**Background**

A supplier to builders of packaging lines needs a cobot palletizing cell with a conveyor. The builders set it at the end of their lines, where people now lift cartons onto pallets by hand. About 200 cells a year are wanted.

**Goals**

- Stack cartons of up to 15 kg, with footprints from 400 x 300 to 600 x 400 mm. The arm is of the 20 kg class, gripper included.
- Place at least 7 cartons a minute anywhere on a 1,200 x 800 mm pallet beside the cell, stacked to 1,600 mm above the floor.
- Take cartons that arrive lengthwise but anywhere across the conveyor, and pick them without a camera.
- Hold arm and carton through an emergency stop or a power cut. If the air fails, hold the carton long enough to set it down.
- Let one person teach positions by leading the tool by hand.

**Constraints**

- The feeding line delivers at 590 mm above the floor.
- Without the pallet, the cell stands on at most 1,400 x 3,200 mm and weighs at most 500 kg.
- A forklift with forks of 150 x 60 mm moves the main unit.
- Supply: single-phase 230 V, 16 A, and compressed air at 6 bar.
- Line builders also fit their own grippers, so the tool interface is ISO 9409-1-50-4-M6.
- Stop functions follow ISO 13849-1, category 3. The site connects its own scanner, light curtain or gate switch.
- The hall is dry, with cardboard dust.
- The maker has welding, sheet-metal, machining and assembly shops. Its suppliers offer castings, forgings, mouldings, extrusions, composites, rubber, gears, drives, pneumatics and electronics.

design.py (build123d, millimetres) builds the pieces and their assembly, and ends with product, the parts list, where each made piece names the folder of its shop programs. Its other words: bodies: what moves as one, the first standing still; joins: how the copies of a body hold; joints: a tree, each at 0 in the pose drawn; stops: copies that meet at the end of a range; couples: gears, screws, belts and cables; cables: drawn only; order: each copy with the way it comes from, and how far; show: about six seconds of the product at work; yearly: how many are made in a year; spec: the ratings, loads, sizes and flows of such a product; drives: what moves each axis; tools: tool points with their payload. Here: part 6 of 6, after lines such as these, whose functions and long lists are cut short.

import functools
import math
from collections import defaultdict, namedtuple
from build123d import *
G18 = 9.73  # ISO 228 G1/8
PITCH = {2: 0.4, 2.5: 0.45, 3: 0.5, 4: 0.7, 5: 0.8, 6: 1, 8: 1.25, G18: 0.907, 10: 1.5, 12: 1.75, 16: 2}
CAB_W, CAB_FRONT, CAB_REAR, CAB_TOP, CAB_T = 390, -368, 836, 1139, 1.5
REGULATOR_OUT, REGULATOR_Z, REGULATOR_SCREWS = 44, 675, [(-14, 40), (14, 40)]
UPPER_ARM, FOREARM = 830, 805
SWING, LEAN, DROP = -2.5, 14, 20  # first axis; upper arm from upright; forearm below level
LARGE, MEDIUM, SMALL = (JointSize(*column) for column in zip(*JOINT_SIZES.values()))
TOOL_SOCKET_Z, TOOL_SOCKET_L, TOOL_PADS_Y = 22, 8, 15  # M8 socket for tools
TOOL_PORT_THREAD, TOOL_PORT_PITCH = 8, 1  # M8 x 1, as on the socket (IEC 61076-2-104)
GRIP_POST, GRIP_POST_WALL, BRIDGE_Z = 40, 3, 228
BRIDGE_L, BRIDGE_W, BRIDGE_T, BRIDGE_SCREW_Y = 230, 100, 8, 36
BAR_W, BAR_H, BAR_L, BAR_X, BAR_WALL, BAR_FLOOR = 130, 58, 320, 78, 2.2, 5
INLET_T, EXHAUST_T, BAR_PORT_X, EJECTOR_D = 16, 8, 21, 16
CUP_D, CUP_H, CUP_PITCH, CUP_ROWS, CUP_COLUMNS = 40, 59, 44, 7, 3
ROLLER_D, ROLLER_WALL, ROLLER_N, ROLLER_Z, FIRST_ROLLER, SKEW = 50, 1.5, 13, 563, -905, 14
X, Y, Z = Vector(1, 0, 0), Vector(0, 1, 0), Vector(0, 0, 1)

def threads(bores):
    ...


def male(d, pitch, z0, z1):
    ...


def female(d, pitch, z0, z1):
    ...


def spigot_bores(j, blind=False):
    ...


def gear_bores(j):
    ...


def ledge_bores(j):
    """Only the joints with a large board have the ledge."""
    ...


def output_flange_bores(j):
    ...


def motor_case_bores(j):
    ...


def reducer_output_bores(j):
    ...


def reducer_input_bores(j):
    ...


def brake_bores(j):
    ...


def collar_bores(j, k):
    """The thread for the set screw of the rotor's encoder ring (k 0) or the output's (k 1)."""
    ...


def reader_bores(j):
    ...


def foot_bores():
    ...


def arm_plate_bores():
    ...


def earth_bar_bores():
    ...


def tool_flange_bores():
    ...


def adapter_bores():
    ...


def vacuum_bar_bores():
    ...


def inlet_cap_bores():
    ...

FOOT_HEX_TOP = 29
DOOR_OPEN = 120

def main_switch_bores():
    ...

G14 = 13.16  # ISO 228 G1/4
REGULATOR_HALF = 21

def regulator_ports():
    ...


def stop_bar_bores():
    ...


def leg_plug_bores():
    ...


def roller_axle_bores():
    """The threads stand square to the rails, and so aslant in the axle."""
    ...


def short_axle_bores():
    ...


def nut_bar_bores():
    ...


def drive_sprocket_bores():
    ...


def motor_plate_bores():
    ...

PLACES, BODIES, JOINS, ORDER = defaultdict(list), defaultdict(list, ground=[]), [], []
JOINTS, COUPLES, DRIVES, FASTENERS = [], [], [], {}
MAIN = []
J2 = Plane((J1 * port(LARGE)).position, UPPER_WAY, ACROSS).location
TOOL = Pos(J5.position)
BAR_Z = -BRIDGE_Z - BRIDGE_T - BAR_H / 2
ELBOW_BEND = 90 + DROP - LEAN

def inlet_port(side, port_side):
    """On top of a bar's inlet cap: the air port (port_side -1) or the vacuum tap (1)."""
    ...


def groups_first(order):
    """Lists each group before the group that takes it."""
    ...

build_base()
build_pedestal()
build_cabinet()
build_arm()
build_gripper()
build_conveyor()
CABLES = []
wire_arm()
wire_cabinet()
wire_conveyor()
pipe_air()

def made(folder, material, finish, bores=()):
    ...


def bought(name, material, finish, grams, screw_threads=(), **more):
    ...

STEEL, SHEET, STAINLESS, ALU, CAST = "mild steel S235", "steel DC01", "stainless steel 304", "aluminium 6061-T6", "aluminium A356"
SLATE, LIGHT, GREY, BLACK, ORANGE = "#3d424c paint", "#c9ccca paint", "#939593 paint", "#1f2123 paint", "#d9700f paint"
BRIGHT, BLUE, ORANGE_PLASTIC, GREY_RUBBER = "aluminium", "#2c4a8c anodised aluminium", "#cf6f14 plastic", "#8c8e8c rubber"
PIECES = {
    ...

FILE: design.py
    "Main switch plate": bought("rotary main switch, switch-disconnector, two poles, 230 V 32 A, padlockable, front 64 x 64, with terminal shroud", "pa6", "#c9a24a plastic", 28),
    "Main switch body": bought("rotary main switch, switch-disconnector, two poles, 230 V 32 A, padlockable, front 64 x 64, with terminal shroud", "pa6", "black plastic", 190, threads(main_switch_bores())),
    "Main switch handle": bought("rotary main switch, switch-disconnector, two poles, 230 V 32 A, padlockable, front 64 x 64, with terminal shroud", "pa6", "#a8231c plastic", 32),
    "Stop button legend": bought("legend plate for a stop button, 62 x 62", "ABS", "#c9a24a plastic", 6),
    "Stop button body": bought("mushroom emergency stop switch for a 22 mm hole, latching, two opening contacts, 240 V 3 A", "pa6", "black plastic", 14, male(22, 1.5, 0, -14)),
    "Stop button head": bought("mushroom emergency stop switch for a 22 mm hole, latching, two opening contacts, 240 V 3 A", "pa6", "#a8231c plastic", 14),
    "Stop button nut": bought("mushroom emergency stop switch for a 22 mm hole, latching, two opening contacts, 240 V 3 A", "pa6", "grey plastic", 4, female(22, 1.5, -CAB_T, -CAB_T - 6)),
    "Stop button contacts": bought("mushroom emergency stop switch for a 22 mm hole, latching, two opening contacts, 240 V 3 A", "pa6", "grey plastic", 28),
    "Reset button": bought("push button switch for a 22 mm hole, momentary, two closing contacts, 60 V DC 2 A", "pa6", "blue plastic", 16, male(22, 1.5, 0, -14)),
    "Reset button nut": bought("push button switch for a 22 mm hole, momentary, two closing contacts, 60 V DC 2 A", "pa6", "grey plastic", 4, female(22, 1.5, -CAB_T, -CAB_T - 6)),
    "Reset button contacts": bought("push button switch for a 22 mm hole, momentary, two closing contacts, 60 V DC 2 A", "pa6", "grey plastic", 28),
    "Mode switch": bought("key selector switch for a 22 mm hole, three positions, key removable in each, four contacts, 60 V DC 2 A", "zinc", "chrome", 55, male(22, 1.5, 0, -14)),
    "Mode switch nut": bought("key selector switch for a 22 mm hole, three positions, key removable in each, four contacts, 60 V DC 2 A", "pa6", "grey plastic", 4, female(22, 1.5, -CAB_T, -CAB_T - 6)),
    "Mode switch contacts": bought("key selector switch for a 22 mm hole, three positions, key removable in each, four contacts, 60 V DC 2 A", "pa6", "grey plastic", 32),
    "Safety socket": bought("panel socket M12, A-coded, 8 poles, 30 V 2 A, with nut M16 x 1.5", "brass", "nickel", 22, male(16, 1.5, 0, -10) + female(12, 1, 13, 5)),
    "Safety socket nut": bought("panel socket M12, A-coded, 8 poles, 30 V 2 A, with nut M16 x 1.5", "brass", "nickel", 3, female(16, 1.5, -CAB_T, -CAB_T - 3)),
    "Bridging plug": bought("bridging plug M12, A-coded, 8 poles, closes both channels", "pa6", "black plastic", 10, male(12, 1, 13, 6)),
    "Enabling switch": bought("hand-held enabling switch, three positions, two channels, 24 V, with 5 m lead and wall holder", "pa6", "yellow plastic", 160),
    "Enabling switch holder": bought("hand-held enabling switch, three positions, two channels, 24 V, with 5 m lead and wall holder", "pa6", "black plastic", 50),
    "Touch screen": bought("touch screen 12 inch, 24 V 12 W", "ABS", "black plastic", 1300),
    "Touch screen glass": bought("touch screen 12 inch, 24 V 12 W", "glass", "#101820 plastic", 100),
    "Vacuum switch": bought("digital vacuum switch 30 x 30, -0.1 to 1 MPa, 24 V, snap-in", "PBT", "white plastic", 40),
    "Vacuum switch display": bought("digital vacuum switch 30 x 30, -0.1 to 1 MPa, 24 V, snap-in", "acrylic", "black plastic", 1),
    "Cable gland": bought("cable gland M20", "pa6", "black plastic", 10, male(20, 1.5, 0, -9)),
    "Cable gland nut": bought("cable gland M20", "pa6", "black plastic", 3, female(20, 1.5, -CAB_T, -CAB_T - 5)),
    "Small gland": bought("cable gland M12", "pa6", "black plastic", 4, male(12, 1.5, 0, -9)),
    "Small gland nut": bought("cable gland M12", "pa6", "black plastic", 1, female(12, 1.5, -CAB_T, -CAB_T - 5)),
    "Hose gland": bought("conduit gland M40", "pa6", "black plastic", 35, male(40, 1.5, 0, -9)),
    "Hose gland nut": bought("conduit gland M40", "pa6", "black plastic", 9, female(40, 1.5, -CAB_T, -CAB_T - 6)),
    "Mains inlet": bought("mains inlet IEC 60309, 230 V 16 A, 2 poles and earth, flange 75 x 75", "pa6", "blue plastic", 110),
    "Earth lug": bought("crimp ring terminal M6 for 4 mm2", "copper", "tin", 3),
    "Toothed washer": bought("toothed lock washer DIN 6798 A, 6.4", "spring steel", "zinc steel", 0.4),
    "Regulator body": bought("filter regulator G1/4, 10 bar, with gauge and bracket", "aluminium", BLACK, 190, [{"male": False, "d": G14, "pitch": 1.337, "from": b.at, "to": b.at + b.way * b.depth} for b in regulator_ports()]
        + [{"male": False, "d": d, "pitch": 1.5, "from": [0, a, REGULATOR_OUT], "to": [0, b, REGULATOR_OUT]} for d, a, b in ((36, -36, -28), (30, 20, 12))]
        + female(G18, PITCH[G18], REGULATOR_OUT + REGULATOR_HALF + 14, REGULATOR_OUT + REGULATOR_HALF + 5)),
    "Regulator knob": bought("filter regulator G1/4, 10 bar, with gauge and bracket", "acetal", "#5a1c18 plastic", 20, male(30, 1.5, 0, -8)),
    "Regulator bowl": bought("filter regulator G1/4, 10 bar, with gauge and bracket", "PC", "#b4b0a6 plastic", 45, male(36, 1.5, 0, -8)),
    "Gauge case": bought("filter regulator G1/4, 10 bar, with gauge and bracket", "steel", BLACK, 45, male(G18, PITCH[G18], 0, -8)),
    "Gauge dial": bought("filter regulator G1/4, 10 bar, with gauge and bracket", "aluminium", "white paint", 3),
    "Slide valve": bought("hand slide valve G1/4 with coupler plug", "aluminium", "#1f7fc0 paint", 90, male(G14, 1.337, 0, -9)),
    "Slide valve plug": bought("hand slide valve G1/4 with coupler plug", "steel", "nickel", 20),
    "Outlet fitting": bought("push-in fitting G1/4 for tube 8", "brass", "nickel", 18, male(G14, 1.337, 0, -9)),
    "Arm plate": made("arm_plate", STEEL, BLACK, arm_plate_bores()),
    "Junction cover": made("junction_cover", SHEET, BLACK),
    "Earth bar": bought("earth terminal bar 52 x 10 x 8, two holes M4", "brass", "nickel", 30, threads(earth_bar_bores())),
    "Arm socket": bought("circular power and bus connector, shell 25, 2 x 60 A, earth and 6 signal pins", "aluminium", "nickel", 45, male(24.8, 1, 0, -12)),
    "Arm socket nut": bought("circular power and bus connector, shell 25, 2 x 60 A, earth and 6 signal pins", "brass", "nickel", 8, female(24.8, 1, -CAB_T, -CAB_T - 4)),
    "Arm plug": bought("circular power and bus connector, shell 25, 2 x 60 A, earth and 6 signal pins", "aluminium", BLACK, 80),
    "Foot": made("foot", ALU, GREY, foot_bores()),
    "Foot dowel": {"bought": "ISO2338 8x40"},
    "Large housing": made("large_housing", CAST, GREY, gear_bores(LARGE) + ledge_bores(LARGE)),
    "Large cap": made("large_cap", "ABS", ORANGE_PLASTIC),
    "Large band": made("large_band", "rubber EPDM", GREY_RUBBER),
    "Large output flange": made("large_output_flange", ALU, "dark grey anodised aluminium", output_flange_bores(LARGE)),
    "Large cable tube": made("large_cable_tube", ALU, "aluminium"),
    "Large motor case": made("large_motor_case", ALU, "aluminium", motor_case_bores(LARGE)),
    "Large rotor shaft": made("large_rotor_shaft", "steel C45", "blackened steel"),
    "Large reducer case": bought("strain wave reducer, high-torque hollow unit 40 with crossed roller bearing, 160 to 1, 382 N m, tilting moment 849 N m", "alloy steel", "grey steel", 5100),
    "Large reducer output": bought("strain wave reducer, high-torque hollow unit 40 with crossed roller bearing, 160 to 1, 382 N m, tilting moment 849 N m", "alloy steel", "bright steel", 1540, threads(reducer_output_bores(LARGE))),
    "Large reducer input": bought("strain wave reducer, high-torque hollow unit 40 with crossed roller bearing, 160 to 1, 382 N m, tilting moment 849 N m", "alloy steel", "bright steel", 660, threads(reducer_input_bores(LARGE))),
    "Large stator": bought("frameless torque motor 115 x 25, 48 V, 4.3 N m, 3000 rpm", "laminated steel and copper", "copper", 920),
    "Large rotor": bought("frameless torque motor 115 x 25, 48 V, 4.3 N m, 3000 rpm", "steel ring with neodymium magnets", "nickel", 367),
    "Large bearing outer ring": bought("thin section ball bearing 6814, 70 x 90 x 10, sealed, clearance C3", "bearing steel", "bright steel", 75),
    "Large bearing inner ring": bought("thin section ball bearing 6814, 70 x 90 x 10, sealed, clearance C3", "bearing steel", "bright steel", 60),
    "Large brake": bought("hollow spring-applied brake 6 N m, 24 V 11 W, hub bore with two flats", "steel", "blackened steel", 780, threads(brake_bores(LARGE))),
    "Large brake disc": bought("hollow spring-applied brake 6 N m, 24 V 11 W, hub bore with two flats", "aluminium with friction lining", "aluminium", 130),
    "Large rotor encoder ring": bought("magnetic encoder ring 82 with set-screw collar, bore 68, incremental", "steel", "black plastic", 125, threads(collar_bores(LARGE, 0))),
    "Large seam seal": bought("rotary lip seal 164 x 170 x 4", "rubber NBR", "black rubber", 5),
    "Large cap seal": bought("adhesive foam sealing tape 3 x 2, 670 long", "foam", "dark grey rubber", 0.8),
    "Large encoder carrier": made("large_encoder_carrier", ALU, "aluminium"),
    "Large drive board": made("large_drive_board", "FR4", "green"),
    "Heat bridge": made("heat_bridge", "aluminium 6063-T6", "aluminium"),
    "Gap pad": bought("thermal gap pad of soft putty, 44 x 16 x 4.5, 6 W/m K, insulating, tacky on one side", "silicone rubber", "#7f93a8 rubber", 10),
    "Large output encoder ring": bought("magnetic encoder ring 50 with set-screw collar, bore 30, absolute 18 bit", "steel", "black plastic", 80, threads(collar_bores(LARGE, 1))),
    "Large read head": bought("magnetic encoder read head 24 x 12, 5 V 0.3 W", "zinc", "zinc", 12, threads(reader_bores(LARGE))),
    "Large absolute read head": bought("absolute encoder read head 24 x 12 with a turn counter that keeps its count unpowered, 5 V 0.3 W", "zinc", "zinc", 12, threads(reader_bores(LARGE))),
    "Large tube bearing outer ring": bought("thin section ball bearing 6706, 30 x 37 x 4, sealed", "bearing steel", "bright steel", 4.5),
    "Large tube bearing inner ring": bought("thin section ball bearing 6706, 30 x 37 x 4, sealed", "bearing steel", "bright steel", 3.5),
    "Medium housing": made("medium_housing", CAST, GREY, gear_bores(MEDIUM) + ledge_bores(MEDIUM)),
    "Medium cap": made("medium_cap", "ABS", ORANGE_PLASTIC),
    "Medium band": made("medium_band", "rubber EPDM", GREY_RUBBER),
    "Medium output flange": made("medium_output_flange", ALU, "dark grey anodised aluminium", output_flange_bores(MEDIUM)),
    "Medium cable tube": made("medium_cable_tube", ALU, "aluminium"),
    "Medium motor case": made("medium_motor_case", ALU, "aluminium", motor_case_bores(MEDIUM)),
    "Medium rotor shaft": made("medium_rotor_shaft", "steel C45", "blackened steel"),
    "Medium reducer case": bought("strain wave reducer, high-torque hollow unit 32 with crossed roller bearing, 100 to 1, 178 N m", "alloy steel", "grey steel", 3000),
    "Medium reducer output": bought("strain wave reducer, high-torque hollow unit 32 with crossed roller bearing, 100 to 1, 178 N m", "alloy steel", "bright steel", 900, threads(reducer_output_bores(MEDIUM))),
    "Medium reducer input": bought("strain wave reducer, high-torque hollow unit 32 with crossed roller bearing, 100 to 1, 178 N m", "alloy steel", "bright steel", 400, threads(reducer_input_bores(MEDIUM))),
    "Medium stator": bought("frameless torque motor 100 x 25, 48 V, 3.2 N m, 3000 rpm", "laminated steel and copper", "copper", 680),
    "Medium rotor": bought("frameless torque motor 100 x 25, 48 V, 3.2 N m, 3000 rpm", "steel ring with neodymium magnets", "nickel", 290),
    "Medium bearing outer ring": bought("thin section ball bearing 6812, 60 x 78 x 10, sealed, clearance C3", "bearing steel", "bright steel", 58),
    "Medium bearing inner ring": bought("thin section ball bearing 6812, 60 x 78 x 10, sealed, clearance C3", "bearing steel", "bright steel", 46),
    "Medium brake": bought("hollow spring-applied brake 4 N m, 24 V 9 W, hub bore with two flats", "steel", "blackened steel", 700, threads(brake_bores(MEDIUM))),
    "Medium brake disc": bought("hollow spring-applied brake 4 N m, 24 V 9 W, hub bore with two flats", "aluminium with friction lining", "aluminium", 105),
    "Medium rotor encoder ring": bought("magnetic encoder ring 82 with set-screw collar, bore 58, incremental", "steel", "black plastic", 145, threads(collar_bores(MEDIUM, 0))),
    "Medium seam seal": bought("rotary lip seal 136 x 142 x 4", "rubber NBR", "black rubber", 4),
    "Medium cap seal": bought("adhesive foam sealing tape 3 x 2, 560 long", "foam", "dark grey rubber", 0.7),
    "Small housing": made("small_housing", CAST, GREY, gear_bores(SMALL)),
    "Small cap": made("small_cap", "ABS", ORANGE_PLASTIC),
    "Small band": made("small_band", "rubber EPDM", GREY_RUBBER),
    "Small output flange": made("small_output_flange", ALU, "dark grey anodised aluminium", output_flange_bores(SMALL)),
    "Small cable tube": made("small_cable_tube", ALU, "aluminium"),
    "Small motor case": made("small_motor_case", ALU, "aluminium", motor_case_bores(SMALL)),
    "Small rotor shaft": made("small_rotor_shaft", "steel C45", "blackened steel"),
    "Small reducer case": bought("strain wave reducer, high-torque hollow unit 20 with crossed roller bearing, 100 to 1, 52 N m", "alloy steel", "grey steel", 900),
    "Small reducer output": bought("strain wave reducer, high-torque hollow unit 20 with crossed roller bearing, 100 to 1, 52 N m", "alloy steel", "bright steel", 270, threads(reducer_output_bores(SMALL))),
    "Small reducer input": bought("strain wave reducer, high-torque hollow unit 20 with crossed roller bearing, 100 to 1, 52 N m", "alloy steel", "bright steel", 120, threads(reducer_input_bores(SMALL))),
    "Small stator": bought("frameless torque motor 70 x 18, 48 V, 1.25 N m, 3000 rpm", "laminated steel and copper", "copper", 270),
    "Small rotor": bought("frameless torque motor 70 x 18, 48 V, 1.25 N m, 3000 rpm", "steel ring with neodymium magnets", "nickel", 100),
    "Small bearing outer ring": bought("thin section ball bearing 6808, 40 x 52 x 7, sealed, clearance C3", "bearing steel", "bright steel", 18),
    "Small bearing inner ring": bought("thin section ball bearing 6808, 40 x 52 x 7, sealed, clearance C3", "bearing steel", "bright steel", 15),
    "Small brake": bought("hollow spring-applied brake 1.2 N m, 24 V 5 W, hub bore with two flats", "steel", "blackened steel", 190, threads(brake_bores(SMALL))),
    "Small brake disc": bought("hollow spring-applied brake 1.2 N m, 24 V 5 W, hub bore with two flats", "aluminium with friction lining", "aluminium", 35),
    "Small rotor encoder ring": bought("magnetic encoder ring 48 with set-screw collar, bore 38, incremental", "steel", "black plastic", 42, threads(collar_bores(SMALL, 0))),
    "Small seam seal": bought("rotary lip seal 84 x 90 x 4", "rubber NBR", "black rubber", 2.5),
    "Small cap seal": bought("adhesive foam sealing tape 3 x 2, 370 long", "foam", "dark grey rubber", 0.4),
    "Small encoder carrier": made("small_encoder_carrier", ALU, "aluminium"),
    "Small drive board": made("small_drive_board", "FR4", "green"),
    "Small output encoder ring": bought("magnetic encoder ring 28 with set-screw collar, bore 17, absolute 18 bit", "steel", "black plastic", 24, threads(collar_bores(SMALL, 1))),
    "Small read head": bought("magnetic encoder read head 16 x 8, 5 V 0.3 W", "zinc", "zinc", 4, threads(reader_bores(SMALL))),
    "Small absolute read head": bought("absolute encoder read head 16 x 8 with a turn counter that keeps its count unpowered, 5 V 0.3 W", "zinc", "zinc", 4, threads(reader_bores(SMALL))),
    "Small tube bearing outer ring": bought("thin section ball bearing 6703, 17 x 23 x 4, sealed", "bearing steel", "bright steel", 2.2),
    "Small tube bearing inner ring": bought("thin section ball bearing 6703, 17 x 23 x 4, sealed", "bearing steel", "bright steel", 1.8),
    "Shoulder cone": made("shoulder_cone", ALU, BLACK, spigot_bores(LARGE)),
    "Upper arm tube": made("upper_arm_tube", ALU, BLACK),
    "Upper cone": made("upper_cone", ALU, BLACK, spigot_bores(MEDIUM)),
    "Elbow": made("elbow", CAST, GREY),
    "Forearm cone": made("forearm_cone", ALU, BLACK, spigot_bores(MEDIUM)),
    "Forearm tube": made("forearm_tube", ALU, BRIGHT),
    "Wrist adapter": made("wrist_adapter", ALU, BRIGHT, spigot_bores(SMALL)),
    "Upper arm hose holder": bought("conduit holder with saddle for a tube of 114", "pa6", "black plastic", 75),
    "Upper arm strap": bought("worm-drive hose clamp 110 to 130, 16 wide", "stainless steel", "stainless steel", 50, flexible=True),
    "Forearm hose holder": bought("conduit holder with saddle for a tube of 100", "pa6", "black plastic", 75),
    "Forearm strap": bought("worm-drive hose clamp 100 to 120, 16 wide", "stainless steel", "stainless steel", 50, flexible=True),
    "Tool flange": made("tool_flange", ALU, BRIGHT, tool_flange_bores()),
    "Tool board": made("tool_board", "FR4", "green"),
    "Tool socket": bought("panel socket M8 x 1, 8 poles, 30 V 1.5 A", "brass", "nickel", 5, male(TOOL_PORT_THREAD, TOOL_PORT_PITCH, 0, -TOOL_SOCKET_L)),
    "Dowel": {"bought": "ISO2338 6x12"},
    "Gripper adapter": made("gripper_adapter", ALU, BRIGHT, adapter_bores()),
    "Post flange": made("post_flange", ALU, BRIGHT),
    "Gripper post": made("gripper_post", ALU, BRIGHT),
    "Bridge plate": made("bridge_plate", ALU, BRIGHT),
    "Vacuum bar": made("vacuum_bar", "aluminium 6063-T6", BRIGHT, vacuum_bar_bores()),
    "Inlet cap": made("inlet_cap", ALU, BLUE, inlet_cap_bores()),
    "Exhaust cap": made("exhaust_cap", ALU, BLUE),
    "Bar gasket": made("bar_gasket", "rubber NBR", "black rubber"),
    "Ejector": bought("multi-stage vacuum ejector cartridge with exhaust tube and non-return valve, 6 bar, uses 105 l/min, sucks 54 l/min at -40 kPa", "acetal", "black plastic", 55),
    "Ejector flap": bought("multi-stage vacuum ejector cartridge with exhaust tube and non-return valve, 6 bar, uses 105 l/min, sucks 54 l/min at -40 kPa", "rubber NBR", "black rubber", 1),
    "Ejector ring": {"bought": "ORING 13.5x1.5"},
    "Slot nut": bought("T-slot nut for profile, slot 6, M5", "mild steel", "zinc steel", 6.4, female(5, 0.8, 0.9, -5)),
    "Suction cup": bought("bellows suction cup 40 mm, 2.5 folds, silicone, G1/8 male with restrictor 0.7, 42 N", "silicone rubber", "#11609e rubber", 11),
    "Cup nipple": bought("bellows suction cup 40 mm, 2.5 folds, silicone, G1/8 male with restrictor 0.7, 42 N", "aluminium", "aluminium", 5, male(G18, PITCH[G18], 0, 6)),
    "Supply tee": bought("push-in run tee G1/8 for tubes 10 and 6", "brass", "nickel", 20, male(G18, PITCH[G18], 0, -6)),
    "Link elbow": bought("push-in elbow G1/8 for tube 6", "brass", "nickel", 14, male(G18, PITCH[G18], 0, -6)),
    "Vacuum tap fitting": bought("push-in fitting G1/8 for tube 4", "brass", "nickel", 9, male(G18, PITCH[G18], 0, -6)),
    "Vacuum tap elbow": bought("push-in elbow G1/8 for tube 4", "brass", "nickel", 12, male(G18, PITCH[G18], 0, -6)),
    "Hose coupling": bought("push-in union for tube 10", "PBT", "black plastic", 22),
    "Tube union": bought("push-in reducing Y union for two tubes 4 and one 6", "PBT", "dark grey plastic", 4),
    "Leg": made("leg", STEEL, LIGHT),
    "Long brace": made("long_brace", STEEL, LIGHT),
    "Cross brace": made("cross_brace", STEEL, LIGHT),
    "Leg plate": made("leg_plate", STEEL, LIGHT),
    "Leg plug": made("leg_plug", STEEL, LIGHT, leg_plug_bores()),
    "Stand foot stud": bought("levelling foot M12 x 80, base 75 with non-slip rubber sole", "zinc steel", "zinc steel", 95, male(12, 1.75, FOOT_HEX_TOP, FOOT_HEX_TOP + 80)),
    "Stand foot base": bought("levelling foot M12 x 80, base 75 with non-slip rubber sole", "pa6", "black plastic", 50),
    "Stand foot sole": bought("levelling foot M12 x 80, base 75 with non-slip rubber sole", "rubber NBR", "black rubber", 30),
    "Guide rail": made("guide_rail", STEEL, LIGHT),
    "Chain rail": made("chain_rail", STEEL, LIGHT),
    "Chain guard": made("chain_guard", SHEET, ORANGE),
    "End stop": made("end_stop", SHEET, LIGHT),
    "Stop bar": made("stop_bar", STEEL, LIGHT, stop_bar_bores()),
    "End plate": made("end_plate", SHEET, LIGHT),
    "Entry bar": made("entry_bar", STEEL, LIGHT),
    "Roller bracket": made("roller_bracket", STEEL, LIGHT),
    "Roller tube": made("roller_tube", STAINLESS, "polished stainless steel"),
    "Roller axle": made("roller_axle", STEEL, "zinc steel", roller_axle_bores()),
    "Short roller tube": made("short_roller_tube", STAINLESS, "polished stainless steel"),
    "Short axle": made("short_axle", STEEL, "zinc steel", short_axle_bores()),
    "Bearing head": bought("conveyor roller ball bearing unit for tube 50, ribbed seat 47.5, axle 15", "pa6", "#d8d0a0 plastic", 35),
    "Bearing head sleeve": bought("conveyor roller ball bearing unit for tube 50, ribbed seat 47.5, axle 15", "steel", "zinc steel", 35),
    "Sprocket head": bought("conveyor roller ball bearing unit with twin sprocket 06B, 17 teeth, for tube 50, knurled seat 47.5, axle 15", "steel", "blackened steel", 420),
    "Sprocket head sleeve": bought("conveyor roller ball bearing unit with twin sprocket 06B, 17 teeth, for tube 50, knurled seat 47.5, axle 15", "steel", "zinc steel", 90),
    "Short bearing head": bought("conveyor roller ball bearing unit for tube 32, ribbed seat 29.5, axle 12", "pa6", "#d8d0a0 plastic", 14),
    "Short bearing sleeve": bought("conveyor roller ball bearing unit for tube 32, ribbed seat 29.5, axle 12", "steel", "zinc steel", 22),
    "Roller chain": bought("roller chain 06B-1, 38 pitches", "steel", "grey steel", 148),
    "Drive chain": bought("roller chain 06B-1, 58 pitches", "steel", "grey steel", 226),
    "Gearmotor": bought("AC gear motor 90 mm, 230 V 120 W, gear head 5GU, 15 to 1, with tachometer and key", "aluminium", "#2a2c2e paint", 4500),
    "Gearmotor shaft": bought("AC gear motor 90 mm, 230 V 120 W, gear head 5GU, 15 to 1, with tachometer and key", "steel", "bright steel", 110),
    "Drive sprocket": bought("sprocket 06B-1, 17 teeth, bore 15, keyway 5", "steel C45", "steel", 170, threads(drive_sprocket_bores())),
    "Motor plate": made("motor_plate", STEEL, LIGHT, motor_plate_bores()),
    "Nut bar": made("nut_bar", STEEL, "zinc steel", nut_bar_bores()),
    "Drive cover": made("drive_cover", SHEET, ORANGE),
    "Box shell": made("box_shell", SHEET, LIGHT),
    "Box side": made("box_side", SHEET, LIGHT),
    "Box hanger": made("box_hanger", STEEL, LIGHT),
    "Box lid": made("box_lid", SHEET, LIGHT),
    "Box rail": bought("mounting rail EN 60715 35 x 7.5, 132 long", "zinc steel", "zinc steel", 44),
    "Box terminals": bought("row of 14 terminals 2.5 mm2 with earth terminals and a partition, rail clips", "pa6", "grey plastic", 115),
    "Run relay": bought("relay on a socket, coil 24 V 0.5 W, contacts 230 V 8 A, rail clip", "pa6", "grey plastic", 65),
    "Speed controller": bought("speed control unit 230 V 120 W, front 100 x 60, fused", "ABS", "#3a3f44 plastic", 200),
    "Selector switch": bought("selector switch 22 mm, two positions, 230 V 6 A", "pa6", "black plastic", 22, male(22, 1.5, 0, -14)),
    "Selector switch nut": bought("selector switch 22 mm, two positions, 230 V 6 A", "pa6", "grey plastic", 4, female(22, 1.5, -CAB_T, -CAB_T - 6)),
    "Selector switch contacts": bought("selector switch 22 mm, two positions, 230 V 6 A", "pa6", "grey plastic", 28),
    "Lead plug": bought("plug, 4 poles, 24 V 2 A, for the feeding line", "pa6", "white plastic", 15),
    "Photo eye": bought("diffuse photoelectric sensor 24 V with foot", "PBT", "white plastic", 70),
    **FASTENERS,
}


def pose(swing, reach, height, turn=0):
    """Joint values that bring the cups to that reach and height, plumb, with the arm swung from the conveyor's line."""
    rise = height + BRIDGE_Z + BRIDGE_T + BAR_H + CUP_H + SMALL.port_z - J2.position.Z
    span = math.hypot(reach, rise)
    lean = 90 - math.degrees(math.atan2(rise, reach) + math.acos((UPPER_ARM**2 + span**2 - FOREARM**2) / (2 * UPPER_ARM * span)))
    bend = 180 - math.degrees(math.acos((UPPER_ARM**2 + FOREARM**2 - span**2) / (2 * UPPER_ARM * FOREARM)))
    shoulder, elbow = lean - LEAN, bend - ELBOW_BEND
    return {"base": swing, "shoulder": round(shoulder, 1), "elbow": round(elbow, 1), "wrist": round(-shoulder - elbow, 1), "tool": turn}


PICK_H = ROLLER_Z + ROLLER_D / 2 + 250  # top of a carton at the end stop

product = {
    "name": "Cobot palletizing cell with roller conveyor",
    "yearly": 200,
    "pieces": PIECES,
    "bodies": BODIES,
    "joins": JOINS,
    "joints": JOINTS,
    "couples": COUPLES,
    "stops": [{"joint": "door", "at": 0, "between": ["Door-1", "Door jamb-1"]}, {"joint": "door", "at": DOOR_OPEN, "between": ["Hinge door leaf-1", "Hinge frame leaf-1"]}],
    "drives": DRIVES,
    "tools": [{"on": "Bridge plate-1", "at": TOOL.position + Z * (BAR_Z - BAR_H / 2 - CUP_H), "payload_kg": 15}],  # the carton; the gripper adds 5.4 kg
    # Supply rails and what they feed:
    #   230 V, 16 A: mains inlet, main switch (both poles, 32 A, padlocked at off for service), main breaker, then the drive supply, the logic
    #     supply and the contactor; after the contactor (terminal row, conveyor cable) the drive box.
    #   Earth: from the inlet to the stud in the cabinet's back, on to the terminal row and the backplate, and from there to the door's stud.
    #     In the arm cable to the earth bar, and by leads to the arm plate and the foot; the joints beyond hold no more than 48 V (PELV).
    #     In the conveyor cable to the box terminals, the gear motor and the studs of box and lid, and by leads to both rails and the stand.
    #   48 V for the drives, 40 A: drive supply (60 A), arm breaker (40 A), the two drive contactors in series, arm terminals (76 A), all in
    #     16 mm2; the braking resistor hangs on the arm's side of the contactors. Then arm cable, arm socket and from board to board in 6 mm2
    #     as far as the elbow, whose board feeds the wrist in 1.5 mm2 through a fuse of 12 A. The controller holds the
    #     arm to 60 A while it speeds up, which the breaker passes for a minute, and to 40 A RMS.
    #     The last drive board feeds the tool board (0.3 A) in AWG 24; that board has a fuse of 1 A and makes 24 V, 0.5 A for the tool socket.
    #     Each drive board feeds its own motor (three phases; 37, 37, 31, 8 and 8 A peak; the large plug has two contacts of 23 A a phase).
    #   48 V logic line, fuse 2 A, never switched: in the bus cable, beside CAN, to each board's controller and its two read heads (5 V).
    #   48 V safe line, fuse 2 A, through the auxiliary contacts of both drive contactors: in the bus cable to each board, where it is the
    #     only supply of the gate drivers and of the brake (pulsed to 24 V; 0.9 A for all five). A motor that is driven backward can't feed it.
    #   24 V, 5 A: logic supply, fan, terminal row, then controller, touch screen, the three safety relays, and the input and output module, which has
    #     both valves, the vacuum switch and, through conveyor cable and box terminals, the run relay and the feeding line's plug.
    #   The stop button's two contacts go to the safety relay, in series with the socket for an outside stop button (or its bridging plug). Its
    #     two channels drop one drive contactor each, and the conveyor's contactor and run relay: motors, gate drivers and brakes lose their
    #     supply, and the brakes close. The reset button works only if the mirror contacts of all three contactors have closed (ISO 13849-1, category 3).
    #   The other socket feeds the site's scanner, light curtain or gate switch, and takes its two channels to the guard relay (ISO 10218-1,
    #     protective stop). That has the controller brake the arm at once, and 0.5 s later opens both channels to the drive contactors. With
    #     nothing plugged in, the cell doesn't run by itself.
    #   The mode switch stays where its key has put it. Automatic: as above. Hand: it bridges the guard relay by way of the enabling relay, and
    #     the arm moves, at 250 mm/s at most, only while the hand-held enabling switch is held halfway. Let go or squeezed, that has the
    #     controller brake the arm at once, and 0.2 s later opens both channels to the drive contactors; the relay closes them again by itself,
    #     but only if their mirror contacts have closed. The motors carry arm and carton, so one person leads or lifts the tool.
    #     Release: it keeps the drive contactors open and bridges the safe line alone. Only the base, whose upright axis carries no weight,
    #     opens its brake, and one person swings the arm aside by its tool; the other boards keep theirs shut while the drives' 48 V is off.
    #   To let a carton go, the air valve shuts and the blow-off valve sends 6 bar down the thin tube for 0.6 s: 200 l/min fill both bars
    #     (3.7 l at -40 kPa) in 0.45 s, and what is over leaves through cups and ejectors. It shuts the vacuum switch off meanwhile.
    #   Without power the air valve keeps its state and the blow-off valve stays shut, so a carton stays on the cups at a stop or a power cut. If
    #     the air fails, the ejectors' flaps keep the vacuum for some seconds, and the vacuum switch, which reads both bars, has the carton set down.
    "cables": CABLES,
    "order": groups_first(ORDER) + MAIN,
    "show": [
        {"move": {**pose(-8, 1010, PICK_H, 8), "conveyor": 720}, "seconds": 1.4},
        {"move": pose(-8, 1010, PICK_H + 450, 8), "seconds": 0.8},
        {"move": {**pose(-95, 1000, PICK_H + 450, 185), "conveyor": 1440}, "seconds": 1.3},
        {"move": pose(-95, 1000, 660, 185), "seconds": 1},
        {"move": {"conveyor": 1700}, "seconds": 0.6},  # the carton is blown off
        {"move": pose(-95, 1000, PICK_H + 450, 90), "seconds": 0.8},
        {"move": {"base": 0, "shoulder": 0, "elbow": 0, "wrist": 0, "tool": 0, "conveyor": 2160}, "seconds": 1.3},
    ],
    "spec": {"grams": 426000, "volts": 230, "watts": 3000, "mates": [["Tool flange-1", "PCD 50"]],
             "flows": [{"of": "air", "bar": 6, "in": (inlet_port(1, -1) * Pos(0, 0, 3)).position, "out": TOOL.position + Vector(BAR_X - BAR_PORT_X, BAR_L / 2 + EXHAUST_T - 3, BAR_Z), "bore": 2}]},
}
